**Background**
We supply pneumatic components to builders of pick-and-place and assembly machines. They need a compact pneumatic slide table cylinder: an air-driven table that carries a gripper or tool out and back in a straight line, as one axis of their handling heads. It bolts between plates that they already have.

**Goals**
- Stroke 100 mm. The user can shorten the outward end by at least 8 mm with hand tools.
- Theoretical thrust at 0.5 MPa: 113 N out, 85 N in.
- Payload 2 kg, on the table or its front end. Sag at the front end under 0.1 mm at full stroke.
- Speed 500 mm/s empty, and at least 180 mm/s with 2 kg.
- A signal at each end of the stroke for 24 V DC controller inputs.
- 10 million double strokes without relubrication.

**Constraints**
- Table face 30 mm above the mounting face.
- Base: five M5 threads on the centre line, 36 mm apart, also usable from above with M4 screws. Table: M4 threads in pairs 20 mm apart across and 36 mm along.
- At most 210 mm long when retracted and 80 mm wide, with stops and air fittings but without tube and leads. At most 900 g.
- Dry, unlubricated air at 0.15 to 0.7 MPa, proof pressure 1.05 MPa, through two M5 ports on one side. A level, empty slide must move at 0.15 MPa. The machine's valve vents both ports on a stop.
- -10 to 60 °C, indoors, with some dust.
- 3,000 a year, at a factory cost under 150 euros.
- The maker is a precision machining shop. Grinding hours are scarce, and assembly is by hand at a bench.

The designer's answer:

**What the brief comes down to**

The hardest case is 2 kg on the front end at full stroke. Height is the tightest limit: cylinder, guide and table share 30 mm. The M5 row on the centre line takes the middle of the body.

**1. Two small bores**

113 N at 0.5 MPa needs 226 mm² of piston. One bore would be 17 mm across and would run straight into the M5 row. Two 12 mm bores, 20 mm apart, give 2 × 113 = 226 mm² and leave an 8 mm web for the screws. The body is then 17.5 mm high, with 2.5 mm of wall under the bores.

The rods are ground to 5.97 mm. Inward, 2 × (113.1 - 28.0) × 0.5 = 85 N.

**2. A separate guide**

The rods could carry the table. With 19.6 N at 115 mm, two 6 mm rods bend by FL³/(3E·2I) = 0.4 mm. Holding 0.1 mm takes rods of about 8.5 mm, which cut the inward thrust to 56 N. So the table gets its own guide.

A bought miniature rail and carriage, 10 mm high, would leave 2.5 mm of table above the body, too little for M4 threads. I make the table itself the rail: an inverted channel, 11.5 mm high, with a raceway in each leg. It runs on a flat block 6.8 mm high, bolted to the body.

**3. The block stays at the front of the body**

A carriage fixed to the table would have to sit at its rear, and the load would overhang it by about 140 mm at every position. With the block on the body, the overhang is 45 mm at home and grows to 145 mm only at full stroke. There the table's rear edge is still 7 mm behind the 56.5 mm block.

The moment is 19.6 N × 145 mm = 2.84 N·m. Thirty-six loaded balls share it: 2,840 × 25.9 / 9,000 mm² (the sum of their squared distances), plus the weight, is about 9 N on the worst ball. I estimate that denting starts near 500 N a contact.

**4. Raceways and balls**

Table and block are 420 stainless, milled soft and induction hardened along the raceways. On these two, grinding is kept to the raceways, the block's seat and the table's two top strips. The raceways are gothic arches, so one row a side takes load up, down and sideways.

Grinding every pair to one exact size would eat the scarce hours. Each guide is gauged instead, and gets the 3 mm balls, sorted in 1 µm steps, that are 2 µm too large. There are 84, in two circuits. Moulded acetal covers turn them round into drilled return holes. Nitrile lips behind stainless plates wipe the raceways.

**5. Rods that don't steer the table**

Two rods fixed rigidly to the end plate would fight the guide over every error of alignment. Each rod is held through a 7 mm hole by a 6 mm sleeve, which leaves 0.5 mm of sideways float and 0.2 mm endways.

The end plate is 7075, since it carries the user's tooling threads. Full thrust at 0.7 MPa is 158 N, 21.2 mm below the plate's top edge. The two M3 screws sit 4.2 mm below that edge, so they see 158 × 21.2 / 4.2 = 800 N together. A 300 N knock on the plate's home bumper, 17.2 mm below the edge, gives 1,230 N. Tightened to 1.2 N·m, they clamp with about 4,000 N.

**6. Body and air**

The body is extruded 6063. At 3,000 a year it uses over 500 m of section, and both switch grooves come with it, which milling from bar would have to cut along 172 mm. Bores are reamed, honed and hard anodised.

Both ports are on one side. Each opens into the near bore; a second drilling beside it, shut by a pressed ball, reaches the far one. The front passages open into a 12.6 mm gallery, so the piston seals cross no sharp edge when fitted. In work they stop 3 mm short of it.

**7. Stops**

I put the moving mass at 0.44 kg. Empty at 500 mm/s it brings ½ × 0.44 × 0.5² = 0.055 J; with 2 kg at 180 mm/s, 0.040 J. The cost aim rules out hydraulic absorbers. That polyurethane bumpers last at this energy isn't shown; a knock test must set their limit before release.

An M8 × 1 bolt in a side bracket meets a block on the table and sets the outward end. If its bumper gives 0.37 mm, the knock peaks at 2 × 0.055 / 0.00037 = 300 N, or 158 + √(158² + 300²) = 500 N if the air's full thrust pushes on. Bracket and block bear on the shoulders of shallow pockets. The bolt is 7 mm above the body's pocket, so the knock also tips the bracket; the stress on the 0.5 mm shoulders has still to be worked out. The bolt is 27 mm off centre, so the knock puts up to 500 × 27 = 13.5 N·m into the guide, about 39 N sideways on the worst ball.

**8. Signals, leads and hoses**

A ring magnet on one piston trips two bought reed switches, flush in the body's grooves. The magnet is plastic-bonded: I estimate that a sintered ring's return field would trip a 3 mT switch a second time. Switches, leads and flow controls are all on the fixed body, so the table's travel flexes no lead or hose.

**Making**

- Milled: end plate, bracket and stop block, from flat bar.
- Turned: rods, pistons, magnet holders, rod covers, seal supports, floating joints and adjuster bolt.
- Moulded: guide covers, return guides and head caps in acetal; bumpers in polyurethane.
- Cut from sheet: scraper plates and lips.
- Bought: balls, dowels, seals, retaining rings, magnet, screws, switches and flow controls.

**Assembly and service**

1. Press plugs and dowels into the body. Fit the head caps from the rear.
2. Build each rod, cover and piston as a cartridge. The cover goes on from the stud end, so its seal never crosses the spanner flats. Push it in from the front and set the ring.
3. Screw the rear cover to the block and slide the table over it. Feed in the greased balls from the front and close the front cover.
4. Bolt the guide to the body from below.
5. Fit collars, end plate and bushes. Snug the rod screws with the table home, which centres the joints, then draw the table out and tighten them against the rods' flats.
6. Fit stops, flow controls and switches.

For new seals, the end plate comes off and the cartridges come out at the front.

**Check against the brief**

- Stroke: met, 100.3 mm between bumpers, with the adjuster backed off.
- Adjustment: met, 10 mm. From 90 to 97 mm the lock nut sits on the bracket's inner face; beyond that it must be moved to the outer one.
- Thrust: met, 113 N out and 85 N in, before friction.
- Payload and sag: table bending is 19.6 × 117³ / (3 × 200,000 × 2,000) = 0.026 mm, and I estimate 0.005 mm in the guide. Met by calculation with the payload's centre at the end plate's face; further out, to be tested.
- Speed: to be tested. At 0.055 J, 2 kg may run at 210 mm/s. The user must set the flow controls to suit the load.
- End signals: to be tested. There are two 24 V switches, and the front one must be moved along its groove when the stroke is changed.
- 10 million double strokes: to be tested. They make 2,000 km, for which the guide's life must first be calculated, with the balls' preload included.
- Height and hole patterns: met. The M4 screws pass through holes in table and block with the table home.
- Length: met, 185 mm with the rear elbow. Width: met, 69 mm.
- Mass: met, 790 g estimated.
- Ports: met, two M5 on one side. Proof pressure and dry air: to be tested.
- Start at 0.15 MPa: to be tested. Inward there are 25.5 N against an estimated 21 N of seal drag. That leaves 4.5 N for the preloaded balls and the wiping lips; if they drag more, seals or lips need less squeeze. An upright slide with 2 kg needs about 0.3 MPa.
- Temperature and dust: to be tested.
- Cost: not costed, so 150 euros isn't shown; part prices and shop hours must be added up before release. The extrusion, sorted balls, rubber stops and moulded covers serve it.

One hazard and one trade-off stay open. There is no brake, so an upright slide drops with its load when a stop vents both ports. Its data sheet and manual must therefore forbid upright use unless the machine has a lock of its own that holds the table and its load anywhere in the stroke without air. We must ask the buyers whether they mount it upright, and have no answer yet. Nothing retains the balls if the table is drawn off the block. With the end plate off for new seals it can slide off rearward, so that job needs a stop or clamp, which isn't in the model yet.

design.py (build123d, millimetres) builds the pieces and their assembly, and ends with product, the parts list, where each made piece names the folder of its shop programs. Its other words: bodies: what moves as one, the first standing still; joins: how the copies of a body hold; joints: a tree, each at 0 in the pose drawn; after: joints that move first; holds_by: the pair that keeps a setting, or hand, or load; flexible: thin and springy; stops: copies that meet at the end of a range; cables: drawn only; order: each copy with the way it comes from, and how far; show: about six seconds of the product at work; stands: false if it is held, hung or bolted down; mounted: what a wall, door or bench holds; comes_out: pulls right out; tube: a soft hose that may be pinched shut; in_place: wound, tied or threaded where it sits; carries: the load of its use; yearly: how many are made in a year; spec: the ratings, loads, sizes and flows of such a product; drives: what moves each axis; tools: tool points with their payload; tolerances: datums, sizes and fits that matter, by piece. Part 1 of 2:

FILE: design.py
"""Air slide table: twin 12 mm bores, 100 mm stroke, recirculating ball guide, stroke adjuster.

x runs across (ports at +x), y along the stroke from the body's rear face, z up from the base.
Stations on the table hold with the table at home.
"""
from math import cos, radians, sin, sqrt, tan

from build123d import *


# ---- Axis
STROKE = 100
TRAVEL = STROKE + 0.3  # the stroke is +1/0: the bumpers' scatter must leave it over 100
OUT = 2
HEIGHT = 30
HOLE_PITCH, HOLE_COUNT = 36, 5

# ---- Threads and screws: pitch; clearance hole and counterbore; cap head's diameter and key
PITCH = {2: 0.4, 2.5: 0.45, 3: 0.5, 4: 0.7, 5: 0.8, 8: 1}
CLEAR = {2: 2.2, 3: 3.4, 4: 4.5}
CBORE = {3: 6, 4: 7.4}
CAP_HEAD = {3: (5.5, 2.5), 4: (7, 3)}
MOUTH = 0.3  # chamfer at the mouth of a hole
POINT = tan(radians(20))  # height of a 140 degree drill point, to its radius
LEAD = tan(radians(30))  # lead-in for seals

# ---- Body
BODY_L = 172
GROOVE_SIDE, PORT_SIDE = -21.5, 24.5
LAND_X, LAND_Z, DECK_Z = 17, 17.5, 17
GROOVE_SHOULDER_Z, PORT_SHOULDER_Z, PORT_SHOULDER_X = 15, 15.5, 21.5
DIE_R = 0.4
GROOVE_D, GROOVE_MOUTH, GROOVE_X, GROOVE_ZS = 4.2, 3.3, -19.3, (5.2, 11.3)  # for 4 mm round cylinder switches
BORE, BORE_X, BORE_Z = 12, 10, 8.5  # spacing and height
SEAT_D, FRONT_SEAT, REAR_SEAT = 13, 11, 7
GALLERY_D, GALLERY_DEPTH = 12.6, 28.5  # the front passages open into it, so that the piston seal passes their edges untouched
RING_D, RING_GROOVE_W, RING_MARGIN, RING_T = 13.6, 1.1, 1.9, 1  # DIN 472 groove for a 13 mm bore
RING_BAND = 2.1  # the ring's lugs point outward: closed, it leaves 8.8 mm round the rod
MOUNT_YS = [12 + HOLE_PITCH * i for i in range(HOLE_COUNT)]
MOUNT_THREAD, MOUNT_CBORE, MOUNT_CBORE_DEPTH = 10, 8, 4.5
PIN_D, PIN_SLOT, PIN_DEPTH = 4, 5, 4  # H9, for ISO 2338 pins of 4 mm
BASE_PIN_X, BASE_PIN_Y, BASE_SLOT_Y = 20, 84, 156
PORT_YS, PORT_THREAD, ORIFICE = (17, 152), 4.8, 2  # M5 x 0.8 pneumatic ports
CROSS_YS, CROSS_D, CROSS_END_X = (23, 146), 2.5, -5  # drillings that join the bores
PLUG_D, PLUG_SEAT_D, PLUG_SEAT = 3, 2.97, 4
REAR_HOLES, REAR_THREAD = [(0, 4), (0, 10.5), (20.5, 4.5), (20.5, 12)], 6  # for a retraction adjuster

# ---- Table
TABLE_REAR, TABLE_FRONT, TABLE_X = 1, 174, 19
STRIP_X0, STRIP_X1, TOP_Z = 5.5, 14.3, 29.7
BEVEL = 1.3  # its flank leans 30 degrees
LEG_Z, LEG_X, WEB_Z, ROOT_R = 18.5, 11.75, 24.7, 0.5
WITNESS_Z, WITNESS_DEPTH = 23.2, 0.2  # line that bounds the datum face
WORK_X = 10
WORK_YS = [TABLE_FRONT - 8 - HOLE_PITCH * i for i in range(HOLE_COUNT)]
ACCESS_D, RIM = 9, 0.2  # the rims of the access and locating holes are broken
PAD_L, PAD_X, PAD_FIT = 19, 18.4, 0.1
PAD_YS = [TABLE_FRONT - front - PAD_L / 2 for front in (116.5, 142.5)]
PAD_PITCH, PAD_Z, PAD_THREAD = 8.5, 25, 5.05  # 4 of full thread, and the tap's lead

# ---- End plate
PLATE_T, PLATE_Z0 = 8, 2.5
PLATE_BEVEL = 1.5
FLARE, FLARE_Z0, FLARE_Z1 = 0.3, 9, 12
PLATE_SCREW_X, PLATE_SCREW_Z, PLATE_SCREW_SINK, PLATE_THREAD = 15, 25.5, 3.3, 6.1
TOOL_HOLES = [(-14, 17.5), (0, 22), (14, 17.5)]
PLATE_PIN_D, PLATE_PIN_L, PLATE_PIN_X, PLATE_PIN_Z = 2.5, 6, 7.5, 27.2  # two ISO 2338 dowels set the plate on the table
PLATE_PIN_PRESS_D, PLATE_PIN_SLIP_D, PLATE_PIN_SLOT, PLATE_PIN_REAMED = 2.48, 2.52, 3.5, 3.5
FLOAT_WEB, FLOAT_HOLE, FLOAT_CBORE, FLOAT_PLAY = 3, 7, 10, 0.2  # each rod floats 0.5 sideways, and 0.1 to 0.3 endways
BUSH_D, BUSH_SLEEVE_D, BUSH_HEAD, BUSH_SINK = 9, 6, 4.7, 3.1
COLLAR_T, COLLAR_CUP_D, COLLAR_CUP = 1.5, 6.05, 1.5  # its cup sits on the rod's end
END_BUMPER_Z = 12.5
BUMPER_D, BUMPER_T = 6.5, 2
BUMPER_HOLE, BUMPER_WEB, BARB_D, BARB_L, BARB_ROOM = 3.2, 2, 3.9, 1.5, 4.5  # its barb snaps behind a web

# ---- Ball guide
BALL_D, BALL_X, BALL_Z, TURN_R = 3, 11.5, 21, 2.5
PRELOAD = 0.002  # each guide's raceways are gauged, and it gets the class of balls that is this much too large
ARCH_R, CONTACT_R = 0.53 * BALL_D, (BALL_D - PRELOAD) / 2  # gothic arches: four contacts at 45 degrees
ARCH_OFFSET = (ARCH_R - CONTACT_R) / sqrt(2)
TABLE_RELIEF, BLOCK_RELIEF = (2.6, 1.2), (1.9, 1)  # at the arch's root: depth from the balls' line, and width
RACE_MOUTH = 0.5
CROWN, CROWN_L = 0.15, 2  # the block's raceways open out at both ends, wider than the turns, and load each ball gradually
ROW_BALLS, ROW_INSET, TURN_STEP = 18, 2.35, 74.5
RETURN_D, RETURN_X = 3.2, BALL_X - 2 * TURN_R
BLOCK_REAR, BLOCK_FRONT, BLOCK_X, BLOCK_TOP = 108.5, 165, 11.25, 24.3
BLOCK_BOLT_YS, BLOCK_BOLT_SINK = (128.5, 141), 4.2
DOWEL_D, DOWEL_L, DOWEL_YS, DOWEL_SET = 3, 8, (113.5, 147.5), 4.5
DOWEL_PRESS_D, DOWEL_SLIP_D, DOWEL_SLOT, DOWEL_REAMED = 2.98, 3.02, 4, 5
COVER_T, COVER_H, DRAFT = 5, 2 * (BLOCK_TOP - BALL_Z), 1
COVER_SCREW_X, COVER_THREAD = 2.8, 2.8
COVER_CORE_W, COVER_CORE_H, COVER_FLOOR = 1.5, 4.4, 1.2
PILOT_D, PILOT_L, PILOT_DEPTH = 2, 1, 1.3
LEDGE_X, LEDGE_L, REBATE_L, REBATE_DEPTH = 8, 1.2, 1.4, 0.8  # the cover's ledge lies in a rebate and keeps its turns level with the raceways
BOSS_D, BOSS_H = 3.6, 0.4  # they carry the screws' load past the rubber lip
SCOOP_R, SCOOP_PLAY = 1.3, 0.2
TONGUE_REACH, TONGUE_W = TABLE_RELIEF[0] - SCOOP_PLAY, TABLE_RELIEF[1] - 2 * SCOOP_PLAY
RETURN_SEAT_H, RETURN_PLAY = 4.9, 0.04
GATE_ROOM_W, GATE_ROOM_DEPTH = 1.8, 1.1  # clears the return guide's gate mark
LIP_T, LIP_HOLE, LIP_WIPE = 0.5, 3.7, 0.15
SCRAPER_T, SCRAPER_EAR = 0.4, 1.1
PEG_X, PEG_D, PEG_L, PEG_SLOT_L, PEG_SLOT_W = 9, 1.5, 1.3, 2.1, 1.6  # two pegs keep lip and plate level, and the steel off the raceways

# ---- Cylinder
ROD_D, ROD_PLAY, ROD_STUD, ROD_RELIEF_D, ROD_RELIEF, ROD_THREAD = 6, 0.03, 8.5, 3, 1.5, 6.9
ROD_AF, ROD_FLATS = 5, 5  # for a 5 mm spanner
PISTON_D, PISTON_LAND, PISTON_HEAD, PISTON_NECK, PISTON_THREAD = 11.9, 2.5, 7.5, 6.5, 7.1  # the neck keeps the head out of the gallery
SEAL_ID, SEAL_W, SEAL_SQUEEZE, SEAL_GROOVE_W = 8, 1.4, 0.15, 1.85
MAGNET_D, MAGNET_BORE, MAGNET_T, MAGNET_PLAY = 11, 7, 3, 0.2  # the holder seats on the piston's spigot, and spares the brittle magnet
HOLDER_T, HOLDER_BORE, ROD_BUMPER_D, ROD_BUMPER_BORE, ROD_BUMPER_T = 2.5, 4.1, 10, 5.7, 2
ROD_COVER_D, ROD_COVER_NOSE, ROD_COVER_BORE, ROD_COVER_L = 12.93, 11.8, 6.03, 10.8  # before its 0.025 of hard anodising
ROD_COVER_PLAY, SLIP = 0.25, 0.05  # air holds the cover against its ring, this far off the cone
ORING_ID, ORING_CORD, GLAND_D, GLAND_W, GLAND_Z = 10.5, 1.5, 10.6, 2, 4.9
ROD_SEAL_D, ROD_SEAL_H, ROD_SEAL_ROOM = 9, 2.5, 3.5
SUPPORT_T, SUPPORT_SPIGOT, SUPPORT_BORE = 1.2, 0.8, 6.2
CAP_D, CAP_T, CAP_NOSE, CAP_CORE_D = 12.8, 2.1, 1.5, 6.6
MAGNET_SEAT = PISTON_HEAD + PISTON_NECK
PISTON_L = MAGNET_SEAT + MAGNET_T + MAGNET_PLAY
ROD_COVER_Y = BODY_L - RING_MARGIN - RING_T - SUPPORT_T - ROD_COVER_L
ROD_COVER_CONE = BODY_L - FRONT_SEAT - ROD_COVER_Y - (SEAT_D - ROD_COVER_D) / 2 / LEAD + ROD_COVER_PLAY  # its wide end
ROD_Y = ROD_COVER_Y - ROD_BUMPER_T - TRAVEL  # its shoulder
PISTON_Y = ROD_Y - HOLDER_T - PISTON_L
COLLAR_Y = TABLE_FRONT - FLOAT_PLAY / 2 - COLLAR_T
ROD_L = COLLAR_Y - ROD_Y

# ---- Stroke adjuster
ADJ_X, ADJ_Z, ADJ_TOP = 27, 22.5, 29.5  # the nut's corners stay 0.5 under the table's face, and 0.4 off the body
BRACKET_Y, BRACKET_T, BRACKET_SEAT_X, BRACKET_Z0 = 166, 9, 24, 0.3
BRACKET_HALF, BRACKET_FLAT, BRACKET_FLANK, BRACKET_CHIN_Z, BRACKET_CHIN_R = 6.5, 4, 4.5, 17.5, 3
BRACKET_SCREW_ZS, BRACKET_SINK, BRACKET_THREAD = (4.7, 12.9), 4.5, 6.1
BOLT_D, BOLT_L, BOLT_Y, BOLT_KEY, BOLT_SOCKET, BOLT_BEVEL = 8, 20, 149.5, 4, 4, 0.7
NUT_AF, NUT_T = 12, 3.5
STOP_X, STOP_Z0, STOP_SINK = 31, LEG_Z, 4.6
SET_STROKE = BOLT_Y - BUMPER_T - PAD_YS[0] - PAD_L / 2
BACK_OFF = round(360 * (TRAVEL - SET_STROKE) / PITCH[BOLT_D])
INNER_BACK_OFF = 360 * 7  # as far as the nut has its whole thread on the bracket's inner face
LONG_STROKE = SET_STROKE + PITCH[BOLT_D] * INNER_BACK_OFF / 360
NUT_OFF = 360 * (BRACKET_Y - BRACKET_T / 2 - BOLT_Y + BUMPER_T) / PITCH[BOLT_D]  # off the bolt, over its bumper

# ---- Switches, leads and fittings
SWITCH_D, SWITCH_L, SWITCH_RIB, SWITCH_LIFT, SWITCH_SCREW_Y = 4, 24.5, 3, 0.17, 2.5
SWITCH_X, SWITCH_YS = GROOVE_X - SWITCH_LIFT, (39.5, 152)
LEAD_D, SLEEVE_D, SLEEVE_BORE, SLEEVE_L = 2.7, 4.3, 3, 19.5
TIE_W, TIE_T, TIE_HEAD = 2.5, 0.9, 3.8
ELBOW_Z, ELBOW_D, ELBOW_W, ELBOW_L, ELBOW_TILT, NECK_D, NECK_L = 15, 8.8, 6.5, 19.5, 3, 7, 8
SPINDLE_D, SOCKET_D, KNOB_H = 6, 11.4, 4.5
TUBE_D, TUBE_BORE, TUBE_IN, TUBE_BEND_R, TUBE_BEND, TUBE_TAIL, TUBE_ROLL = 6, 4, 9, 15, 34, 14, -15
KNOB_BEAD = 0.4
STUD_L, GASKET_D, GASKET_T, GASKET_SQUEEZED = 3.5, 7.5, 0.6, 0.5  # M5 port stud and its gasket
SMALL_Z, SMALL_D, SMALL_L = 6, 8, 17  # the front flow control

UP, DOWN, AHEAD, BACK, RIGHT, LEFT = (0, 0, 1), (0, 0, -1), (0, 1, 0), (0, -1, 0), (1, 0, 0), (-1, 0, 0)
BELOW, ABOVE = (Align.CENTER, Align.CENTER, Align.MAX), (Align.CENTER, Align.CENTER, Align.MIN)
SIDES = (-1, 1)


# ================================================================ features

def facing(normal, *points):
    """Places on a face with this outward normal."""
    return Locations(*[Plane(origin=p, z_dir=normal).location for p in points])


def across(y, ahead=True):
    """The sketch plane across the stroke at y; a sketch on it is drawn in (x, z)."""
    return Plane.XZ.offset(-y)


def bore(d, depth, mouth=0.0, point=False):
    """A hole at each open place, with a chamfer at its mouth and a drill's point if asked."""
    Cylinder(d / 2, depth, align=BELOW, mode=Mode.SUBTRACT)
    if mouth:
        Cone(d / 2, d / 2 + mouth, mouth, align=BELOW, mode=Mode.SUBTRACT)
    if point:
        with Locations((0, 0, -depth)):
            Cone(0, d / 2, d / 2 * POINT, align=BELOW, mode=Mode.SUBTRACT)


def core_depth(size, thread):
    """How deep the tap drill's full diameter goes under a blind thread."""
    return round(thread + 1.5 * PITCH[size] + 0.05, 2)


def tapped(size, thread, point=True):
    """A blind tapped hole at each open place."""
    bore(size, thread, MOUTH * min(1, size / 4))
    bore(size - PITCH[size], core_depth(size, thread), point=point)


def outline(points, plane=Plane.XY):
    with BuildSketch(plane) as sketch:
        with BuildLine():
            Polyline(*points, close=True)
        make_face()
    return sketch.sketch


def turned(points):
    """Revolves (radius, z) points about z."""
    revolve(outline(points, Plane.XZ), Axis.Z)


def both_sides(half):
    return [*half, *[(-x, z) for x, z in reversed(half)]]


def raceway(y, side, way, relief):
    """The gothic arch of one ball row, with the relief at its root; way is 1 into the table, -1 into the block."""
    depth, width = relief
    with BuildSketch() as groove:
        for flank, mode in ((1, Mode.ADD), (-1, Mode.INTERSECT)):
            with Locations((side * (BALL_X - way * ARCH_OFFSET), BALL_Z - flank * ARCH_OFFSET)):
                Circle(ARCH_R, mode=mode)
        with Locations((side * (BALL_X + way * depth / 2), BALL_Z)):
            Rectangle(depth, width)
    return across(y) * groove.sketch


# ================================================================ body, table and end plate

def body_section(stock=0.0, bore_d=BORE):
    """The extrusion; stock lies on the base and the land."""
    corners = [(GROOVE_SIDE, -stock), (PORT_SIDE, -stock), (PORT_SIDE, PORT_SHOULDER_Z), (PORT_SHOULDER_X, DECK_Z), (LAND_X, DECK_Z),
               (LAND_X, LAND_Z + stock), (-LAND_X, LAND_Z + stock), (-LAND_X, DECK_Z), (GROOVE_SIDE, GROOVE_SHOULDER_Z)]
    with BuildSketch() as section:
        add(outline(corners))
        with Locations(*[(GROOVE_X, z) for z in GROOVE_ZS]):
            Circle(GROOVE_D / 2, mode=Mode.SUBTRACT)
            Rectangle(GROOVE_D, GROOVE_MOUTH, align=(Align.MAX, Align.CENTER), mode=Mode.SUBTRACT)
        fillet([v for v in section.vertices() if v.Y > 1 and not GROOVE_SIDE < v.X < PORT_SHOULDER_X], DIE_R)
        with Locations(*[(s * BORE_X, BORE_Z) for s in SIDES]):
            Circle(bore_d / 2, mode=Mode.SUBTRACT)
    return section.sketch


def seat(depth):
    """The seat at one end of a bore, with its ring groove."""
    bore(SEAT_D, depth)
    Cone(SEAT_D / 2, SEAT_D / 2 + MOUTH, MOUTH / LEAD, align=BELOW, mode=Mode.SUBTRACT)
    with Locations((0, 0, -RING_MARGIN)):
        bore(RING_D, RING_GROOVE_W)
    ramp(RING_MARGIN + RING_GROOVE_W, RING_D, SEAT_D)  # leads the O-ring out of the groove; the retaining ring bears on the other, square flank


def ramp(depth, wide, narrow):
    """A step in a bore, sloped for a seal."""
    with Locations((0, 0, -depth)):
        Cone(narrow / 2, wide / 2, (wide - narrow) / 2 / LEAD, align=BELOW, mode=Mode.SUBTRACT)


def make_body():
    with BuildPart() as body:
        extrude(across(BODY_L) * body_section(), BODY_L, dir=BACK)
        with facing(AHEAD, *[(s * BORE_X, BODY_L, BORE_Z) for s in SIDES]):
            seat(FRONT_SEAT)
            bore(GALLERY_D, GALLERY_DEPTH)
            ramp(FRONT_SEAT, SEAT_D, GALLERY_D)
            ramp(GALLERY_DEPTH, GALLERY_D, BORE)
        with facing(BACK, *[(s * BORE_X, 0, BORE_Z) for s in SIDES]):
            seat(REAR_SEAT)
        with facing(BACK, *[(x, 0, z) for x, z in REAR_HOLES]):
            tapped(4, REAR_THREAD)
        # mounting: M5 from below, or M4 cap screws from above
        with facing(DOWN, *[(0, y, 0) for y in MOUNT_YS]):
            bore(5, MOUNT_THREAD, MOUTH)
            bore(5 - PITCH[5], LAND_Z)
        with facing(UP, *[(0, y, LAND_Z) for y in MOUNT_YS]):
            bore(MOUNT_CBORE, MOUNT_CBORE_DEPTH, MOUTH)
        with BuildSketch():
            with Locations((BASE_PIN_X, BASE_PIN_Y)):
                Circle(PIN_D / 2)
            with Locations((BASE_PIN_X, BASE_SLOT_Y)):
                SlotOverall(PIN_SLOT, PIN_D, rotation=90)
        extrude(amount=PIN_DEPTH, mode=Mode.SUBTRACT)
        # the guide block's bolts and dowels
        with facing(DOWN, *[(0, y, 0) for y in BLOCK_BOLT_YS]):
            bore(CBORE[4], BLOCK_BOLT_SINK)
            bore(CLEAR[4], LAND_Z)
        with facing(UP, *[(0, y, LAND_Z) for y in DOWEL_YS]):
            bore(DOWEL_PRESS_D, DOWEL_REAMED, MOUTH)
            bore(DOWEL_D - 0.2, DOWEL_REAMED + 0.6, point=True)
        # air passages
        with facing(RIGHT, *[(PORT_SIDE, y, BORE_Z) for y in PORT_YS]):
            tapped(5, PORT_THREAD)
            bore(ORIFICE, PORT_SIDE - BORE_X)
        with facing(RIGHT, *[(PORT_SIDE, y, BORE_Z) for y in CROSS_YS]):
            bore(CROSS_D, PORT_SIDE - CROSS_END_X)
            bore(PLUG_SEAT_D, PLUG_SEAT, MOUTH)
            bore(PLUG_D - 0.2, PLUG_SEAT + 0.6, point=True)
        # the bracket's pocket takes the blow of the stop block
        with Locations((BRACKET_SEAT_X, BRACKET_Y, 0)):
            Box(BRACKET_T, BRACKET_T + PAD_FIT, LAND_Z, align=(Align.MIN, Align.CENTER, Align.MIN), mode=Mode.SUBTRACT)
        with facing(RIGHT, *[(BRACKET_SEAT_X, BRACKET_Y, z) for z in BRACKET_SCREW_ZS]):
            tapped(4, BRACKET_THREAD)
    return body.part


def pad_holes(y):
    return [y + s * PAD_PITCH / 2 for s in SIDES]


def pin_hole(d):
    """A blind reamed hole for one of the end plate's dowels."""
    bore(d, PLATE_PIN_REAMED, MOUTH)
    bore(PLATE_PIN_D - 0.2, PLATE_PIN_REAMED + 0.6, point=True)


def make_table():
    length = TABLE_FRONT - TABLE_REAR
    half = [(STRIP_X0, TOP_Z), (STRIP_X0, HEIGHT), (STRIP_X1, HEIGHT), (STRIP_X1, TOP_Z), (TABLE_X - BEVEL, TOP_Z), (TABLE_X, TOP_Z - BEVEL / LEAD),
            (TABLE_X, WITNESS_Z + WITNESS_DEPTH), (TABLE_X - WITNESS_DEPTH, WITNESS_Z), (TABLE_X, WITNESS_Z - WITNESS_DEPTH),
            (TABLE_X, LEG_Z), (LEG_X, LEG_Z), (LEG_X, WEB_Z)]
    with BuildPart() as table:
        extrude(outline(both_sides(half), across(TABLE_FRONT)), length, dir=BACK)
        fillet(table.edges().filter_by(Axis.Y).filter_by_position(Axis.Z, WEB_Z - 0.01, WEB_Z + 0.01), ROOT_R)
        for side in SIDES:
            extrude(raceway(TABLE_FRONT, side, 1, TABLE_RELIEF), length, dir=BACK, mode=Mode.SUBTRACT)
        # lead-in for the scrapers' lips and the balls
        with facing(AHEAD, *[(s * BALL_X, TABLE_FRONT, BALL_Z) for s in SIDES]):
            Cone(0, BALL_D / 2 + RACE_MOUTH, BALL_D / 2 + RACE_MOUTH, align=BELOW, mode=Mode.SUBTRACT)
        with facing(UP, *[(s * WORK_X, y, HEIGHT) for s in SIDES for y in WORK_YS]):
            bore(4, HEIGHT - WEB_Z + 2 * PITCH[4], MOUTH)
        with facing(UP, *[(0, y, TOP_Z) for y in MOUNT_YS]):
            bore(ACCESS_D, TOP_Z - WEB_Z, RIM)
        with BuildSketch(Plane.XY.offset(TOP_Z)):
            with Locations((0, WORK_YS[0])):
                Circle(PIN_D / 2)
            with Locations((0, WORK_YS[1])):
                SlotOverall(PIN_SLOT, PIN_D, rotation=90)
        extrude(amount=-PIN_DEPTH, mode=Mode.SUBTRACT)
        chamfer(table.edges(Select.LAST).group_by(Axis.Z)[-1], RIM)
        for side in SIDES:
            with Locations(*[(side * (PAD_X + 1), y, LEG_Z) for y in PAD_YS]):
                Box(2, PAD_L + PAD_FIT, HEIGHT, align=ABOVE, mode=Mode.SUBTRACT)
            with facing((side, 0, 0), *[(side * PAD_X, y, PAD_Z) for pad in PAD_YS for y in pad_holes(pad)]):
                tapped(4, PAD_THREAD, point=False)
        with facing(AHEAD, *[(s * PLATE_SCREW_X, TABLE_FRONT, PLATE_SCREW_Z) for s in SIDES]):
            tapped(3, PLATE_THREAD)
        # a hole and a slot for the end plate's dowels
        with facing(AHEAD, (-PLATE_PIN_X, TABLE_FRONT, PLATE_PIN_Z)):
            pin_hole(PLATE_PIN_SLIP_D)
        with BuildSketch(across(TABLE_FRONT)):
            with Locations((PLATE_PIN_X, PLATE_PIN_Z)):
                SlotOverall(PLATE_PIN_SLOT, PLATE_PIN_SLIP_D)
        extrude(amount=PLATE_PIN_REAMED, dir=BACK, mode=Mode.SUBTRACT)
    return table.part


PLATE_OUTLINE = both_sides([(TABLE_X + FLARE - 0.5, PLATE_Z0), (TABLE_X + FLARE, PLATE_Z0 + 0.5), (TABLE_X + FLARE, FLARE_Z0), (TABLE_X, FLARE_Z1),
                            (TABLE_X, TOP_Z - PLATE_BEVEL / LEAD), (TABLE_X - PLATE_BEVEL, TOP_Z)])


def make_end_plate():
    with BuildPart() as plate:
        extrude(outline(PLATE_OUTLINE, across(0)), PLATE_T, dir=AHEAD)
        with facing(AHEAD, *[(s * PLATE_SCREW_X, PLATE_T, PLATE_SCREW_Z) for s in SIDES]):
            bore(CBORE[3], PLATE_SCREW_SINK)
            bore(CLEAR[3], PLATE_T)
        with facing(AHEAD, *[(s * BORE_X, PLATE_T, BORE_Z) for s in SIDES]):
            bore(FLOAT_CBORE, PLATE_T - FLOAT_WEB, MOUTH)
            bore(FLOAT_HOLE, PLATE_T)
        with facing(AHEAD, *[(x, PLATE_T, z) for x, z in TOOL_HOLES]):
            bore(5, PLATE_T, MOUTH)
        with facing(AHEAD, (0, PLATE_T, END_BUMPER_Z)):
            bore(BARB_ROOM, PLATE_T - BUMPER_WEB)
        with facing(BACK, (0, 0, END_BUMPER_Z)):
            bore(BUMPER_HOLE, BUMPER_WEB, MOUTH)
        with facing(BACK, *[(s * PLATE_PIN_X, 0, PLATE_PIN_Z) for s in SIDES]):
            pin_hole(PLATE_PIN_PRESS_D)
    return plate.part


# ================================================================ ball guide

def make_guide_block():
    length = BLOCK_FRONT - BLOCK_REAR
    with BuildPart() as block:
        with Locations((0, BLOCK_REAR, LAND_Z)):
            Box(2 * BLOCK_X, length, BLOCK_TOP - LAND_Z, align=(Align.CENTER, Align.MIN, Align.MIN))
        for side in SIDES:
            extrude(raceway(BLOCK_FRONT, side, -1, BLOCK_RELIEF), length, dir=BACK, mode=Mode.SUBTRACT)
        for normal, y in ((BACK, BLOCK_REAR), (AHEAD, BLOCK_FRONT)):
            with facing(normal, *[(s * BALL_X, y, BALL_Z) for s in SIDES]):
                Cone(CONTACT_R - CROWN, CONTACT_R + CROWN, 2 * CROWN_L, align=BELOW, mode=Mode.SUBTRACT)
            with facing(normal, *[(s * RETURN_X, y, BALL_Z) for s in SIDES]):
                bore(RETURN_D, length / 2, 0.15)
            with facing(normal, *[(s * COVER_SCREW_X, y, BALL_Z) for s in SIDES]):
                tapped(2, COVER_THREAD)
            with facing(normal, (0, y, BALL_Z)):
                bore(PILOT_D, PILOT_DEPTH, 0.15, point=True)
            with Locations((0, y, BLOCK_TOP)):
                Box(2 * BLOCK_X, 2 * REBATE_L, REBATE_DEPTH, align=BELOW, mode=Mode.SUBTRACT)
        with facing(DOWN, *[(0, y, LAND_Z) for y in MOUNT_YS if y > BLOCK_REAR]):
            bore(MOUNT_CBORE, BLOCK_TOP - LAND_Z)
        with facing(DOWN, *[(0, y, LAND_Z) for y in BLOCK_BOLT_YS]):
            bore(4, BLOCK_TOP - LAND_Z, MOUTH)
        with facing(DOWN, (0, DOWEL_YS[0], LAND_Z)):
            bore(DOWEL_SLIP_D, BLOCK_TOP - LAND_Z, MOUTH)
        with BuildSketch(Plane.XY.offset(LAND_Z)):
            with Locations((0, DOWEL_YS[1])):
                SlotOverall(DOWEL_SLOT, DOWEL_SLIP_D, rotation=90)
        extrude(amount=BLOCK_TOP - LAND_Z, mode=Mode.SUBTRACT)
    return block.part


def ball_turn(x):
    """The half ring that the balls sweep in a turn about the upright at x."""
    with BuildPart() as turn:
        with BuildSketch(Plane.XZ):
            with Locations((x + TURN_R, 0)):
                Circle(RETURN_D / 2)
        revolve(axis=Axis((x, 0, 0), UP), revolution_arc=180)
    return turn.part


def return_seat(x, mode):
    """The room for a return guide on the upright at x."""
    with Locations((x, 0, 0)):
        Cylinder(TURN_R + RETURN_PLAY, RETURN_SEAT_H, mode=mode)
        Box(GATE_ROOM_W, 2 * GATE_ROOM_DEPTH, COVER_H, mode=mode)


def make_guide_cover():
    """Its origin is on the block's end face, level with the balls; y points away from the block."""
    with BuildPart() as cover:
        with BuildSketch(across(0)):
            Rectangle(2 * BLOCK_X, COVER_H)
        with BuildSketch(across(COVER_T)):
            Rectangle(*[size - 2 * COVER_T * tan(radians(DRAFT)) for size in (2 * BLOCK_X, COVER_H)])
        loft(ruled=True)
        # each scoop fills the table's raceway; its tongue runs in the relief, behind the balls, and picks them up on a tangent
        with facing(AHEAD, *[(s * BALL_X, 0, 0) for s in SIDES]):
            Cylinder(SCOOP_R, COVER_T, align=ABOVE)
        with Locations(*[(s * (BALL_X + TONGUE_REACH / 2), COVER_T / 2, 0) for s in SIDES]):
            Box(TONGUE_REACH, COVER_T, TONGUE_W)
        for side in SIDES:
            x = side * (BALL_X - TURN_R)
            add(ball_turn(x), mode=Mode.SUBTRACT)
            return_seat(x, Mode.SUBTRACT)
        with facing(AHEAD, *[(s * COVER_SCREW_X, COVER_T + BOSS_H, 0) for s in SIDES]):
            Cylinder(BOSS_D / 2, BOSS_H, align=BELOW)
            bore(CLEAR[2], COVER_T + BOSS_H)
        with facing(AHEAD, *[(s * PEG_X, COVER_T, 0) for s in SIDES]):
            Cylinder(PEG_D / 2, PEG_L, align=ABOVE)
        chamfer(cover.edges().group_by(Axis.Y)[-1], MOUTH)
        with Locations((0, 0, COVER_H / 2)):
            Box(2 * LEDGE_X, LEDGE_L, REBATE_DEPTH - SLIP, align=(Align.CENTER, Align.MAX, Align.MAX))
        with BuildSketch(across(COVER_T)):
            SlotOverall(COVER_CORE_H, COVER_CORE_W, rotation=90)
        extrude(amount=COVER_T - COVER_FLOOR, taper=DRAFT, mode=Mode.SUBTRACT)
        with facing(BACK, (0, 0, 0)):
            Cone((PILOT_D - SLIP) / 2, (PILOT_D - SLIP) / 2 - 0.1, PILOT_L, align=ABOVE)
    return cover.part


def make_return_guide():
    """The inner wall of a turn: half a spool, seated in the cover by its flanges."""
    half = RETURN_SEAT_H / 2 - RETURN_PLAY
    with BuildPart() as guide:
        with BuildSketch(Plane.XZ):
            Rectangle(TURN_R, 2 * half, align=(Align.MIN, Align.CENTER))
            with Locations((TURN_R, 0)):
                Circle(RETURN_D / 2, mode=Mode.SUBTRACT)
        revolve(axis=Axis.Z, revolution_arc=180)
    return guide.part


def scraper_outline(half_width, top, ear, hole):
    """It fills the table's channel; its ears, of radius ear about the balls' lines, run in the raceways."""
    with BuildSketch() as sketch:
        with Locations((0, (top - COVER_H / 2) / 2)):
            RectangleRounded(2 * half_width, top + COVER_H / 2, ROOT_R)
        with Locations(*[(s * BALL_X, 0) for s in SIDES]):
            Circle(ear)
        with Locations(*[(s * COVER_SCREW_X, 0) for s in SIDES]):
            Circle(hole / 2, mode=Mode.SUBTRACT)
        with Locations(*[(s * PEG_X, 0) for s in SIDES]):
            SlotOverall(PEG_SLOT_L, PEG_SLOT_W, mode=Mode.SUBTRACT)
    return sketch.sketch


def make_scraper_lip():
    """Its ears stand into the raceways and wipe them; their tabs shut the reliefs."""
    depth, width = TABLE_RELIEF
    with BuildPart() as lip:
        with BuildSketch():
            add(scraper_outline(LEG_X, WEB_Z - BALL_Z, CONTACT_R + LIP_WIPE, LIP_HOLE))
            with Locations(*[(s * (BALL_X + depth / 2), 0) for s in SIDES]):
                Rectangle(depth, width)
        extrude(amount=LIP_T)
    return lip.part


def make_scraper_plate():
    with BuildPart() as plate:
        extrude(scraper_outline(BLOCK_X, COVER_H / 2, SCRAPER_EAR, CLEAR[2]), SCRAPER_T)
    return plate.part


# ================================================================ cylinder: each piece is turned about its z

def make_piston_rod():
    r, stud, relief = (ROD_D - ROD_PLAY) / 2, 2, ROD_RELIEF_D / 2
    with BuildPart() as rod:
        turned([(0, -ROD_STUD), (stud - 0.5, -ROD_STUD), (stud, 0.5 - ROD_STUD), (stud, -ROD_RELIEF), (relief, -ROD_RELIEF), (relief, 0),
                (r - MOUTH, 0), (r, MOUTH / LEAD), (r, ROD_L - MOUTH / LEAD), (r - MOUTH, ROD_L), (0, ROD_L)])
        with Locations((0, 0, ROD_L)):
            tapped(3, ROD_THREAD)
        with Locations(*[(s * (ROD_AF + ROD_D) / 2, 0, ROD_L) for s in SIDES]):
            Box(ROD_D, ROD_D, ROD_FLATS, align=BELOW, mode=Mode.SUBTRACT)
    return rod.part


def make_piston():
    r, groove, neck, spigot = PISTON_D / 2, SEAL_ID / 2, MAGNET_D / 2, (MAGNET_BORE - MAGNET_PLAY) / 2
    with BuildPart() as piston:
        turned([(0, 0), (r - MOUTH, 0), (r, MOUTH), (r, PISTON_LAND), (groove, PISTON_LAND), (groove, PISTON_LAND + SEAL_GROOVE_W),
                (r, PISTON_LAND + SEAL_GROOVE_W), (r, PISTON_HEAD - r + neck), (neck, PISTON_HEAD),
                (neck, MAGNET_SEAT), (spigot, MAGNET_SEAT), (spigot, PISTON_L - MOUTH), (spigot - MOUTH, PISTON_L), (0, PISTON_L)])
        with Locations((0, 0, PISTON_L)):
            tapped(4, PISTON_THREAD)
    return piston.part


def washer(d, hole, t, edge=MOUTH):
    turned([(hole / 2, 0), (d / 2 - edge, 0), (d / 2, edge), (d / 2, t - edge), (d / 2 - edge, t), (hole / 2, t)])


def make_magnet_holder():
    with BuildPart() as holder:
        washer(MAGNET_D, HOLDER_BORE, HOLDER_T)
    return holder.part


def make_rod_bumper():
    with BuildPart() as bumper:
        Cylinder(ROD_BUMPER_D / 2, ROD_BUMPER_T, align=ABOVE)
        Hole(ROD_BUMPER_BORE / 2)
    return bumper.part


def make_rod_cover():
    nose, r, gland = ROD_COVER_NOSE / 2, ROD_COVER_D / 2, GLAND_D / 2
    with BuildPart() as cover:
        turned([(0, 0), (nose - MOUTH, 0), (nose, MOUTH), (nose, ROD_COVER_CONE - (r - nose) / LEAD), (r, ROD_COVER_CONE),
                (r, GLAND_Z), (gland, GLAND_Z), (gland, GLAND_Z + GLAND_W), (r, GLAND_Z + GLAND_W),
                (r, ROD_COVER_L - MOUTH), (r - MOUTH, ROD_COVER_L), (0, ROD_COVER_L)])
        with Locations((0, 0, ROD_COVER_L)):
            bore(ROD_SEAL_D, ROD_SEAL_ROOM, MOUTH)
        with facing(DOWN, (0, 0, 0)):
            bore(ROD_COVER_BORE, ROD_COVER_L, MOUTH)
    return cover.part


def make_seal_support():
    r, spigot = (SEAT_D - 2 * SLIP) / 2, (ROD_SEAL_D - 2 * SLIP) / 2
    with BuildPart() as support:
        turned([(SUPPORT_BORE / 2, -SUPPORT_SPIGOT), (spigot - 0.2, -SUPPORT_SPIGOT), (spigot, 0.2 - SUPPORT_SPIGOT), (spigot, 0),
                (r - 0.2, 0), (r, 0.2), (r, SUPPORT_T), (SUPPORT_BORE / 2, SUPPORT_T)])
    return support.part


def make_head_cap():
    """The O-ring lies between its flange and the step of the bore, so that no mould seam crosses the seal."""
    gland_end, end = CAP_T + GLAND_W, CAP_T + GLAND_W + CAP_NOSE
    with BuildPart() as cap:
        turned([(0, 0), (CAP_D / 2, 0), (CAP_D / 2, CAP_T), (GLAND_D / 2, CAP_T), (GLAND_D / 2, gland_end), (GLAND_D / 2 - 0.4, end),
                (CAP_CORE_D / 2, end), (CAP_CORE_D / 2 - 0.2, CAP_T), (0, CAP_T)])
        fillet(cap.edges().filter_by(GeomType.CIRCLE).sort_by(SortBy.RADIUS)[0], 0.8)
    return cap.part


BUSH_L = FLOAT_WEB + FLOAT_PLAY + BUSH_HEAD


def make_floating_bush():
    sleeve, r, shoulder = BUSH_SLEEVE_D / 2, BUSH_D / 2, FLOAT_WEB + FLOAT_PLAY
    with BuildPart() as bush:
        turned([(CLEAR[3] / 2, 0), (sleeve - MOUTH, 0), (sleeve, MOUTH), (sleeve, shoulder), (r, shoulder), (r, BUSH_L - MOUTH), (r - MOUTH, BUSH_L), (CLEAR[3] / 2, BUSH_L)])
        with Locations((0, 0, BUSH_L)):
            bore(CBORE[3], BUSH_SINK)
    return bush.part


def make_floating_collar():
    """The rod's end bears on the floor of its cup, at z = 0."""
    r, edge = BUSH_D / 2, 0.2
    with BuildPart() as collar:
        turned([(CLEAR[3] / 2, -COLLAR_CUP), (r - edge, -COLLAR_CUP), (r, edge - COLLAR_CUP), (r, COLLAR_T - edge), (r - edge, COLLAR_T), (CLEAR[3] / 2, COLLAR_T)])
        with facing(DOWN, (0, 0, -COLLAR_CUP)):
            bore(COLLAR_CUP_D, COLLAR_CUP, MOUTH)
    return collar.part


# ================================================================ stops

def make_bumper():
    stem, tip = BUMPER_HOLE / 2, -BUMPER_WEB - BARB_L
    with BuildPart() as bumper:
        turned([(0, tip), (stem - MOUTH, tip), (BARB_D / 2, -BUMPER_WEB - MOUTH), (BARB_D / 2, -BUMPER_WEB), (stem, -BUMPER_WEB), (stem, 0),
                (BUMPER_D / 2, 0), (BUMPER_D / 2, BUMPER_T), (0, BUMPER_T)])
        fillet(bumper.edges().sort_by(Axis.Z)[-1], 0.5)
    return bumper.part


BRACKET_OUTLINE = [(BRACKET_SEAT_X, BRACKET_Z0), (ADJ_X + BRACKET_HALF, BRACKET_Z0), (ADJ_X + BRACKET_HALF, ADJ_TOP - BRACKET_FLANK), (ADJ_X + BRACKET_FLAT, ADJ_TOP),
                   (ADJ_X - BRACKET_FLAT, ADJ_TOP), (ADJ_X - BRACKET_HALF, ADJ_TOP - BRACKET_FLANK),
                   (ADJ_X - BRACKET_HALF, BRACKET_CHIN_Z + BRACKET_SEAT_X - ADJ_X + BRACKET_HALF), (BRACKET_SEAT_X, BRACKET_CHIN_Z)]


def make_adjuster_bracket():
    with BuildPart() as bracket:
        extrude(outline(BRACKET_OUTLINE, across(0)), BRACKET_T / 2, both=True)
        fillet(bracket.edges().filter_by(Axis.Y).sort_by_distance((BRACKET_SEAT_X, 0, BRACKET_CHIN_Z))[0], BRACKET_CHIN_R)
        for normal in (AHEAD, BACK):
            with facing(normal, (ADJ_X, normal[1] * BRACKET_T / 2, ADJ_Z)):
                bore(BOLT_D, BRACKET_T, MOUTH)
        with facing(RIGHT, *[(ADJ_X + BRACKET_HALF, 0, z) for z in BRACKET_SCREW_ZS]):
            bore(CBORE[4], BRACKET_SINK)
            bore(CLEAR[4], 2 * BRACKET_HALF)
    return bracket.part


def make_adjuster_bolt():
    r = BOLT_D / 2
    with BuildPart() as bolt:
        turned([(0, 0), (r - BOLT_BEVEL, 0), (r, BOLT_BEVEL), (r, BOLT_L - BOLT_BEVEL), (r - BOLT_BEVEL, BOLT_L), (0, BOLT_L)])
        with facing(DOWN, (0, 0, 0)):
            bore(BUMPER_HOLE, BUMPER_WEB, MOUTH)
        with Locations((0, 0, BOLT_L)):
            bore(BOLT_KEY + SLIP, BOLT_L - BUMPER_WEB)
        with BuildSketch(Plane.XY.offset(BOLT_L)):
            RegularPolygon((BOLT_KEY + SLIP + 0.01) / 2, 6, major_radius=False)
        extrude(amount=-BOLT_SOCKET, mode=Mode.SUBTRACT)
    return bolt.part


def make_stop_block():
    with BuildPart() as block:
        with Locations((PAD_X, 0, STOP_Z0)):
            Box(STOP_X - PAD_X, PAD_L, ADJ_TOP - STOP_Z0, align=(Align.MIN, Align.CENTER, Align.MIN))
        with facing(RIGHT, *[(STOP_X, y, PAD_Z) for y in pad_holes(0)]):
            bore(CBORE[4], STOP_SINK)
            bore(CLEAR[4], STOP_X - PAD_X)
    return block.part


# ================================================================ bought parts

def key_socket(z, key, depth):
    with BuildSketch(Plane.XY.offset(z)) as hexagon:
        RegularPolygon(key / 2, 6, major_radius=False)
    extrude(hexagon.sketch, -depth, mode=Mode.SUBTRACT)


def shank(d, length):
    return [(0, -length), (0.38 * d, -length), (d / 2, 0.12 * d - length), (d / 2, 0)]


def make_cap_screw(d, length):
    head, key = CAP_HEAD[d]
    with BuildPart() as screw:
        turned([*shank(d, length), (head / 2, 0), (head / 2, 0.9 * d), (0.45 * head, d), (0, d)])
        key_socket(d, key, 0.55 * d)
    return screw.part


def make_cover_screw():
    with BuildPart() as screw:
        turned([*shank(2, 8), (2, 0), (2, 0.7), (1.2, 1.6), (0, 1.6)])
        with Locations((0, 0, 1.6)):
            for turn in (0, 90):
                Box(2, 0.45, 0.9, rotation=(0, 0, turn), align=BELOW, mode=Mode.SUBTRACT)
    return screw.part


def make_switch_screw():
    with BuildPart() as screw:
        turned([*shank(2.5, 4), (0, 0)])
        key_socket(0, 1.3, 1.5)
    return screw.part


def make_ball(d):
    with BuildPart() as ball:
        Sphere(d / 2)
    return ball.part


def make_dowel(d, length):
    with BuildPart() as dowel:
        Cylinder(d / 2, length, align=ABOVE)
        chamfer(dowel.edges().filter_by(GeomType.CIRCLE), d / 10)
    return dowel.part


def make_o_ring(inner, cord):
    with BuildPart() as ring:
        Torus((inner + cord) / 2, cord / 2)
    return ring.part


def make_piston_seal():
    """A waisted low-friction ring for both directions: one bead lies on the groove's floor, the other stands SEAL_SQUEEZE into the bore."""
    with BuildPart() as seal:
        with BuildSketch(Plane.XZ):
            with Locations(((SEAL_ID + SEAL_W) / 2, 0), ((BORE - SEAL_W) / 2 + SEAL_SQUEEZE, 0)):
                Circle(SEAL_W / 2)
        revolve(axis=Axis.Z)
    return seal.part


def make_rod_seal():
    """A U-cup; its lips, at z = 0, face the pressure and stand 0.15 into rod and cover."""
    inner, outer = ROD_D / 2, ROD_SEAL_D / 2
    with BuildPart() as seal:
        turned([(inner - 0.15, 0.3), (inner + 0.1, 0), (inner + 0.4, 0), (inner + 0.65, 1.2), (outer - 0.65, 1.2), (outer - 0.4, 0), (outer - 0.1, 0),
                (outer + 0.15, 0.3), (outer - 0.05, 1.5), (outer - 0.05, ROD_SEAL_H), (inner + 0.05, ROD_SEAL_H), (inner + 0.05, 1.5)])
    return seal.part


def make_retaining_ring():
    """An inverted ring: its inner edge is concentric, and its back and both lugs lie in the groove."""
    r, taper = RING_D / 2, 0.35
    with BuildPart() as ring:
        with BuildSketch():
            with Locations((0, -taper)):
                Circle(r - taper)
            with PolarLocations(r - RING_BAND / 2, 2, 60, 120):
                RectangleRounded(RING_BAND + 1, 2.6, 0.3)
                Circle(0.55, mode=Mode.SUBTRACT)
            Circle(r, mode=Mode.INTERSECT)
            Circle(r - RING_BAND, mode=Mode.SUBTRACT)
            Rectangle(3.6, RING_D, align=(Align.CENTER, Align.MIN), mode=Mode.SUBTRACT)
        extrude(amount=RING_T)
    return ring.part


def make_magnet():
    with BuildPart() as magnet:
        washer(MAGNET_D, MAGNET_BORE, MAGNET_T, 0.2)
    return magnet.part


def make_lock_nut():
    corner = NUT_AF / sqrt(3)
    with BuildPart() as nut:
        turned([(BOLT_D / 2, 0), (NUT_AF / 2, 0), (corner + 0.1, 0.6), (corner + 0.1, NUT_T - 0.6), (NUT_AF / 2, NUT_T), (BOLT_D / 2, NUT_T)])
        with BuildSketch():
            RegularPolygon(corner, 6)
        extrude(amount=NUT_T, mode=Mode.INTERSECT)
    return nut.part


def make_switch():
    """It lies along y from its screw end; z points out of the groove."""
    face = SWITCH_X - GROOVE_SIDE
    with BuildPart() as switch:
        with BuildSketch(across(0)):
            Circle(SWITCH_D / 2)
            Rectangle(SWITCH_RIB, face, align=(Align.CENTER, Align.MIN))
        extrude(amount=SWITCH_L, dir=AHEAD)
        with Locations((0, SWITCH_SCREW_Y, face)):
            bore(2.5, SWITCH_D + 1)
        with Locations((0, SWITCH_L / 2, face)):  # lamp window
            Box(1.4, 2.4, 0.4, align=BELOW, mode=Mode.SUBTRACT)
    return switch.part


def port_stud(key, height, spindle_d, spindle_top, elbow_z):
    """The metal stem of a flow control: M5 x 0.8 stud, sealing face, round collar, and the drilled spindle."""
    turned([*shank(5, STUD_L), (2.5, GASKET_SQUEEZED), (key / 2, GASKET_SQUEEZED), (key / 2, height), (spindle_d / 2, height), (spindle_d / 2, spindle_top), (0, spindle_top)])
    with facing(DOWN, (0, 0, -STUD_L)):
        bore(ORIFICE, STUD_L + elbow_z + ORIFICE / 2 + 0.2)
    with facing(RIGHT, (spindle_d / 2, 0, elbow_z)):
        bore(ORIFICE, spindle_d / 2)


def make_port_gasket():
    with BuildPart() as gasket:
        Cylinder(GASKET_D / 2, GASKET_T)
        Hole(2.5)
    return gasket.part


def make_flow_control_stem():
    with BuildPart() as stem:
        with BuildSketch(Plane.XY.offset(GASKET_SQUEEZED + 0.6)):
            RegularPolygon(4.01, 6, major_radius=False)
        extrude(amount=6.5)
        port_stud(8, ELBOW_Z - ELBOW_W / 2, SPINDLE_D, ELBOW_Z + ELBOW_W / 2 + 2, ELBOW_Z)
        with Locations((0, 0, ELBOW_Z + ELBOW_W / 2 + 1)):  # the bead that keeps knob and elbow on
            Cylinder(SPINDLE_D / 2 + KNOB_BEAD, 1, align=ABOVE)
    return stem.part


def push_in_elbow(ring_d, ring_w, spindle_d, neck_d, neck_l, socket_d, length, tube_d, tube_in):
    """A banjo ring about z with a push-in socket and its release button along x."""
    r, button = socket_d / 2, length - 1.2
    Cylinder(ring_d / 2, ring_w)
    revolve(outline([(0, 0), (0, neck_d / 2), (neck_l, neck_d / 2), (neck_l + 1, r), (button - 1.2, r), (button - 1.2, r - 1.3),
                     (button, r - 1.3), (button, r - 0.2), (length, r - 0.4), (length, 0)]), Axis.X)
    Hole(spindle_d / 2)
    with facing(RIGHT, (length, 0, 0)):
        bore(tube_d, tube_in, MOUTH)
        bore(ORIFICE + 0.5, length)


def make_flow_control_elbow():
    with BuildPart() as elbow:
        push_in_elbow(ELBOW_D, ELBOW_W, SPINDLE_D, NECK_D, NECK_L, SOCKET_D, ELBOW_L, TUBE_D, TUBE_IN)
    return elbow.part


def make_flow_control_knob():
    with BuildPart() as knob:
        Cylinder(ELBOW_D / 2, KNOB_H, align=ABOVE)
        chamfer(knob.edges().sort_by(Axis.Z)[-1], 0.5)
        with PolarLocations(ELBOW_D / 2 + 0.9, 6):
            Cylinder(1.5, KNOB_H, align=ABOVE, mode=Mode.SUBTRACT)
        Cylinder(SPINDLE_D / 2, 1, align=ABOVE, mode=Mode.SUBTRACT)
        with Locations((0, 0, 1)):
            Cylinder(SPINDLE_D / 2 + KNOB_BEAD, 1, align=ABOVE, mode=Mode.SUBTRACT)
    return knob.part


def make_compact_control_stem():
    top = SMALL_Z + SMALL_D / 2
    with BuildPart() as stem:
        port_stud(7.5, SMALL_Z - SMALL_D / 2, 5, top, SMALL_Z)
        with BuildSketch(Plane.XY.offset(top)):
            RegularPolygon(3.5, 6, major_radius=False)
        extrude(amount=3)
        with Locations((0, 0, top + 3)):  # the needle's slotted head
            Cylinder(2, 1, align=ABOVE)
            Box(0.6, 4, 1, align=ABOVE, mode=Mode.SUBTRACT)
    return stem.part


def make_compact_control_elbow():
    with BuildPart() as elbow:
        push_in_elbow(SMALL_D, SMALL_D, 5, 5.5, 5, SMALL_D, SMALL_L, 4, 9)
    return elbow.part


def make_tube():
    """It starts at the socket's floor, along x."""
    with BuildPart() as tube:
        with BuildLine(Plane.XZ):
            straight = Line((0, 0), (TUBE_IN, 0))
            bend = JernArc(straight @ 1, straight % 1, TUBE_BEND_R, TUBE_BEND)
            Line(bend @ 1, bend @ 1 + bend % 1 * TUBE_TAIL)
        with BuildSketch(Plane.YZ):
            Circle(TUBE_D / 2)
            Circle(TUBE_BORE / 2, mode=Mode.SUBTRACT)
        sweep()
    return tube.part


def make_marker_sleeve():
    with BuildPart() as sleeve:
        Cylinder(SLEEVE_D / 2, SLEEVE_L)
        Hole(SLEEVE_BORE / 2)
    return sleeve.part

def make_tie(length, width):
    """A cable tie drawn tight round a bundle of that section, its head toward +x."""
    with BuildPart() as tie:
        with BuildSketch():
            RectangleRounded(length + 2 * TIE_T, width + 2 * TIE_T, width / 2 + TIE_T - 0.01)
            RectangleRounded(length, width, width / 2 - 0.01, mode=Mode.SUBTRACT)
        extrude(amount=TIE_W / 2, both=True)
        with Locations((length / 2 + 0.3 + TIE_HEAD / 2, 0, 0)):
            Box(TIE_HEAD, TIE_HEAD - 0.4, TIE_HEAD)
            with Locations((0.6, 0, 0)):  # the cut tail
                Box(TIE_T, TIE_HEAD + 0.4, TIE_W)
    return tie.part


def make_lead_plug():
    with BuildPart() as plug:
        Box(7, 14, 5, align=(Align.CENTER, Align.MIN, Align.MIN))
        with Locations((0, 9, 5)):
            Box(2.5, 8, 1.2, align=ABOVE)
        with facing(AHEAD, (-1.25, 14, 2.5), (1.25, 14, 2.5)):
            bore(1.5, 6)
    return plug.part


# ================================================================ where things stand

def along(point, way, x_dir=None):
    """Puts a piece's origin at point and its z along way."""
    return Plane(origin=point, z_dir=way, x_dir=x_dir or (RIGHT if abs(way[0]) < 0.9 else AHEAD)).location


def in_bores(y, way=AHEAD):
    """One place in each bore, the groove side first."""
    return [along((s * BORE_X, y, BORE_Z), way) for s in SIDES]


BLOCK_ENDS = [Location((0, BLOCK_REAR, BALL_Z), (0, 0, 180)), Location((0, BLOCK_FRONT, BALL_Z))]
ROW_YS = [BLOCK_REAR + ROW_INSET + i * (BLOCK_FRONT - BLOCK_REAR - 2 * ROW_INSET) / (ROW_BALLS - 1) for i in range(ROW_BALLS)]
TURNS = [end * Pos(s * (BALL_X - TURN_R), 0, 0) for end in BLOCK_ENDS for s in SIDES]
BALLS = [*[turn * Rot(0, 0, k * TURN_STEP) * Pos(0, TURN_R, 0) for turn in TURNS for k in (-1, 0, 1)],
         *[Pos(s * x, y, BALL_Z) for x in (RETURN_X, BALL_X) for s in SIDES for y in ROW_YS]]
ON_COVER = [end * along((0, COVER_T, 0), AHEAD, LEFT) for end in BLOCK_ENDS]

SWITCHES = [along((SWITCH_X, SWITCH_YS[0], GROOVE_ZS[0]), LEFT, UP), along((SWITCH_X, SWITCH_YS[1], GROOVE_ZS[1]), LEFT, DOWN)]
SWITCH_SCREW_TOP = 4 - SWITCH_LIFT - sqrt((GROOVE_D / 2) ** 2 - 0.95 ** 2)  # its tip bears on the groove's floor
REAR_PORT = along((PORT_SIDE, PORT_YS[0], BORE_Z), RIGHT, (0, -cos(radians(ELBOW_TILT)), sin(radians(ELBOW_TILT))))
FRONT_PORT = along((PORT_SIDE, PORT_YS[1], BORE_Z), RIGHT, BACK)
TUBE = REAR_PORT * Pos(ELBOW_L - TUBE_IN, 0, ELBOW_Z) * Rot(TUBE_ROLL, 0, 0)

# Sleeves and ties on the leads: a place, the way the lead runs, and the side of a tie's head
SLEEVES = [along((-52.5, 92, 12), (-0.68, -0.73, 0)), along((-36.5, 72.5, 6.5), (-0.98, -0.18, 0))]
TIES = [along(p, way, tuple(Vector(head) - Vector(head).project_to_line(Vector(way)))) for p, way, head in [
    ((-59.8, 78, 9.5), (-0.2, -0.85, -0.5), (1, -0.5, 0)),
    ((-50.8, 66.5, 6.5), (-0.7, -0.7, 0), (-0.6, 0.6, 0.55)),
    ((-60.3, 42.5, 3), (0.25, -1, 0), LEFT),
    ((-42.5, -10, 3), (0.35, -1, 0), LEFT)]]
PLUGS = [Location((-33, -42, 0), (0, 0, 195)), Location((-23, -40, 0), (0, 0, 210))]


def free(point, way):
    return ["base", list(point), list(Vector(way).normalized())]


def through(place, x=0.0, y=0.0, z=0.0, way=UP):
    """A lead's station in a piece's own coordinates."""
    start = (place * Pos(x, y, z)).position
    return free(start, (place * Pos(x, y, z) * Pos(*way)).position - start)


def bundle(tie, side):
    return through(TIES[tie], side * LEAD_D / 2)


FRONT_LEAD = [through(SWITCHES[1], y=SWITCH_L, way=AHEAD), free((-22.3, 121, GROOVE_ZS[1]), (-0.7, -0.7, 0)),
              through(SLEEVES[0], z=-SLEEVE_L / 2), through(SLEEVES[0], z=SLEEVE_L / 2), bundle(0, -1),
              free((-60.5, 76, 4), (0.1, 0.5, -0.85)), free((-58, 82, 1.6), (0.35, 0.85, 0.3)), free((-55.3, 85.5, 6.5), (0, -0.1, 1)), free((-56, 82, 10.6), (-0.4, -0.9, 0.1)),
              bundle(0, 1), free((-62, 67.5, 4.5), (-0.25, -1, -0.25)), free((-63.2, 56.5, 3), (0, -1, 0)), bundle(2, 1),
              free((-57, 26.5, 1.8), (0.33, -1, 0)), free((-50.4, 8, 1.8), (0.37, -1, 0)), bundle(3, 1), through(PLUGS[0], z=2.5, way=AHEAD)]
REAR_LEAD = [through(SWITCHES[0], y=SWITCH_L, way=AHEAD), free((-22.3, 71, GROOVE_ZS[0]), (-0.6, 0.8, 0)),
             through(SLEEVES[1], z=-SLEEVE_L / 2), through(SLEEVES[1], z=SLEEVE_L / 2), bundle(1, -1),
             free((-52, 60.5, 5), (0.2, -1, 0)), free((-47, 55.7, 5.5), (1, 0, 0.1)), free((-42.3, 61, 7), (0, 1, 0.2)), free((-46, 67.3, 8.8), (-0.9, 0.4, 0.1)),
             bundle(1, 1), free((-56.3, 63.5, 6.5), (-0.65, -0.75, -0.15)), free((-60, 55.5, 4.5), (-0.15, -1, -0.15)), bundle(2, -1),
             free((-54.3, 26.5, 2.2), (0.33, -1, 0)), free((-47.5, 8, 2.2), (0.37, -1, 0)), bundle(3, -1), through(PLUGS[1], z=2.5, way=AHEAD)]

if __name__ == "__main__":
    out = Pos(0, OUT, 0)
    ball, plug, cover, return_guide = make_ball(BALL_D), make_ball(PLUG_D), make_guide_cover(), make_return_guide()
    dowel, plate_dowel = make_dowel(DOWEL_D, DOWEL_L), make_dowel(PLATE_PIN_D, PLATE_PIN_L)
    lip, scraper, cover_screw = make_scraper_lip(), make_scraper_plate(), make_cover_screw()
    rod, piston, holder, rod_bumper = make_piston_rod(), make_piston(), make_magnet_holder(), make_rod_bumper()
    piston_seal, o_ring, rod_seal = make_piston_seal(), make_o_ring(ORING_ID, ORING_CORD), make_rod_seal()
    rod_cover, support, cap, ring = make_rod_cover(), make_seal_support(), make_head_cap(), make_retaining_ring()
    bush, collar, bumper, gasket = make_floating_bush(), make_floating_collar(), make_bumper(), make_port_gasket()
    m3x10, m3x12, m4x10, m4x12, m4x18 = [make_cap_screw(*size) for size in ((3, 10), (3, 12), (4, 10), (4, 12), (4, 18))]
    switch, switch_screw, sleeve, tie, lead_plug = make_switch(), make_switch_screw(), make_marker_sleeve(), make_tie(2 * LEAD_D + 0.1, LEAD_D + 0.1), make_lead_plug()
    cap_y, bush_y, nut_y = RING_MARGIN + RING_T, COLLAR_Y + COLLAR_T, BRACKET_Y - BRACKET_T / 2 - NUT_T
    assembly = Compound(children=[
        Location() * make_body(),  # Body-1
        *[Pos(PORT_SIDE - PLUG_D / 2 - 0.5, y, BORE_Z) * plug for y in CROSS_YS],  # Passage plug
        *[Pos(0, y, LAND_Z - DOWEL_SET) * dowel for y in DOWEL_YS],  # Dowel
        *[p * cap for p in in_bores(cap_y)],  # Head cap
        *[p * o_ring for y in (cap_y + CAP_T + GLAND_W / 2, ROD_COVER_Y + GLAND_Z + GLAND_W / 2) for p in in_bores(y)],  # O-ring
        *[p * ring for y in (RING_MARGIN, BODY_L - RING_MARGIN - RING_T) for p in in_bores(y)],  # Retaining ring
        *[p * rod_cover for p in in_bores(ROD_COVER_Y)],  # Rod cover
        *[p * rod_seal for p in in_bores(ROD_COVER_Y + ROD_COVER_L - SUPPORT_SPIGOT - ROD_SEAL_H)],  # Rod seal
        *[p * support for p in in_bores(ROD_COVER_Y + ROD_COVER_L)],  # Seal support
        *[out * p * rod for p in in_bores(ROD_Y)],  # Piston rod
        *[out * p * piston for p in in_bores(PISTON_Y)],  # Piston
        *[out * p * piston_seal for p in in_bores(PISTON_Y + PISTON_LAND + SEAL_GROOVE_W / 2)],  # Piston seal
        out * in_bores(PISTON_Y + MAGNET_SEAT)[0] * make_magnet(),  # Magnet-1
        *[out * p * holder for p in in_bores(PISTON_Y + PISTON_L)],  # Magnet holder
        *[out * p * rod_bumper for p in in_bores(ROD_Y)],  # Rod bumper
        Location() * make_guide_block(),  # Guide block-1
        *[along((0, y, BLOCK_BOLT_SINK), DOWN) * m4x18 for y in BLOCK_BOLT_YS],  # Guide bolt
        *[end * cover for end in BLOCK_ENDS],  # Guide cover
        *[turn * return_guide for turn in TURNS],  # Return guide
        *[p * ball for p in BALLS],  # Ball
        *[p * Pos(0, 0, (BOSS_H - LIP_T) / 2) * lip for p in ON_COVER],  # Scraper lip
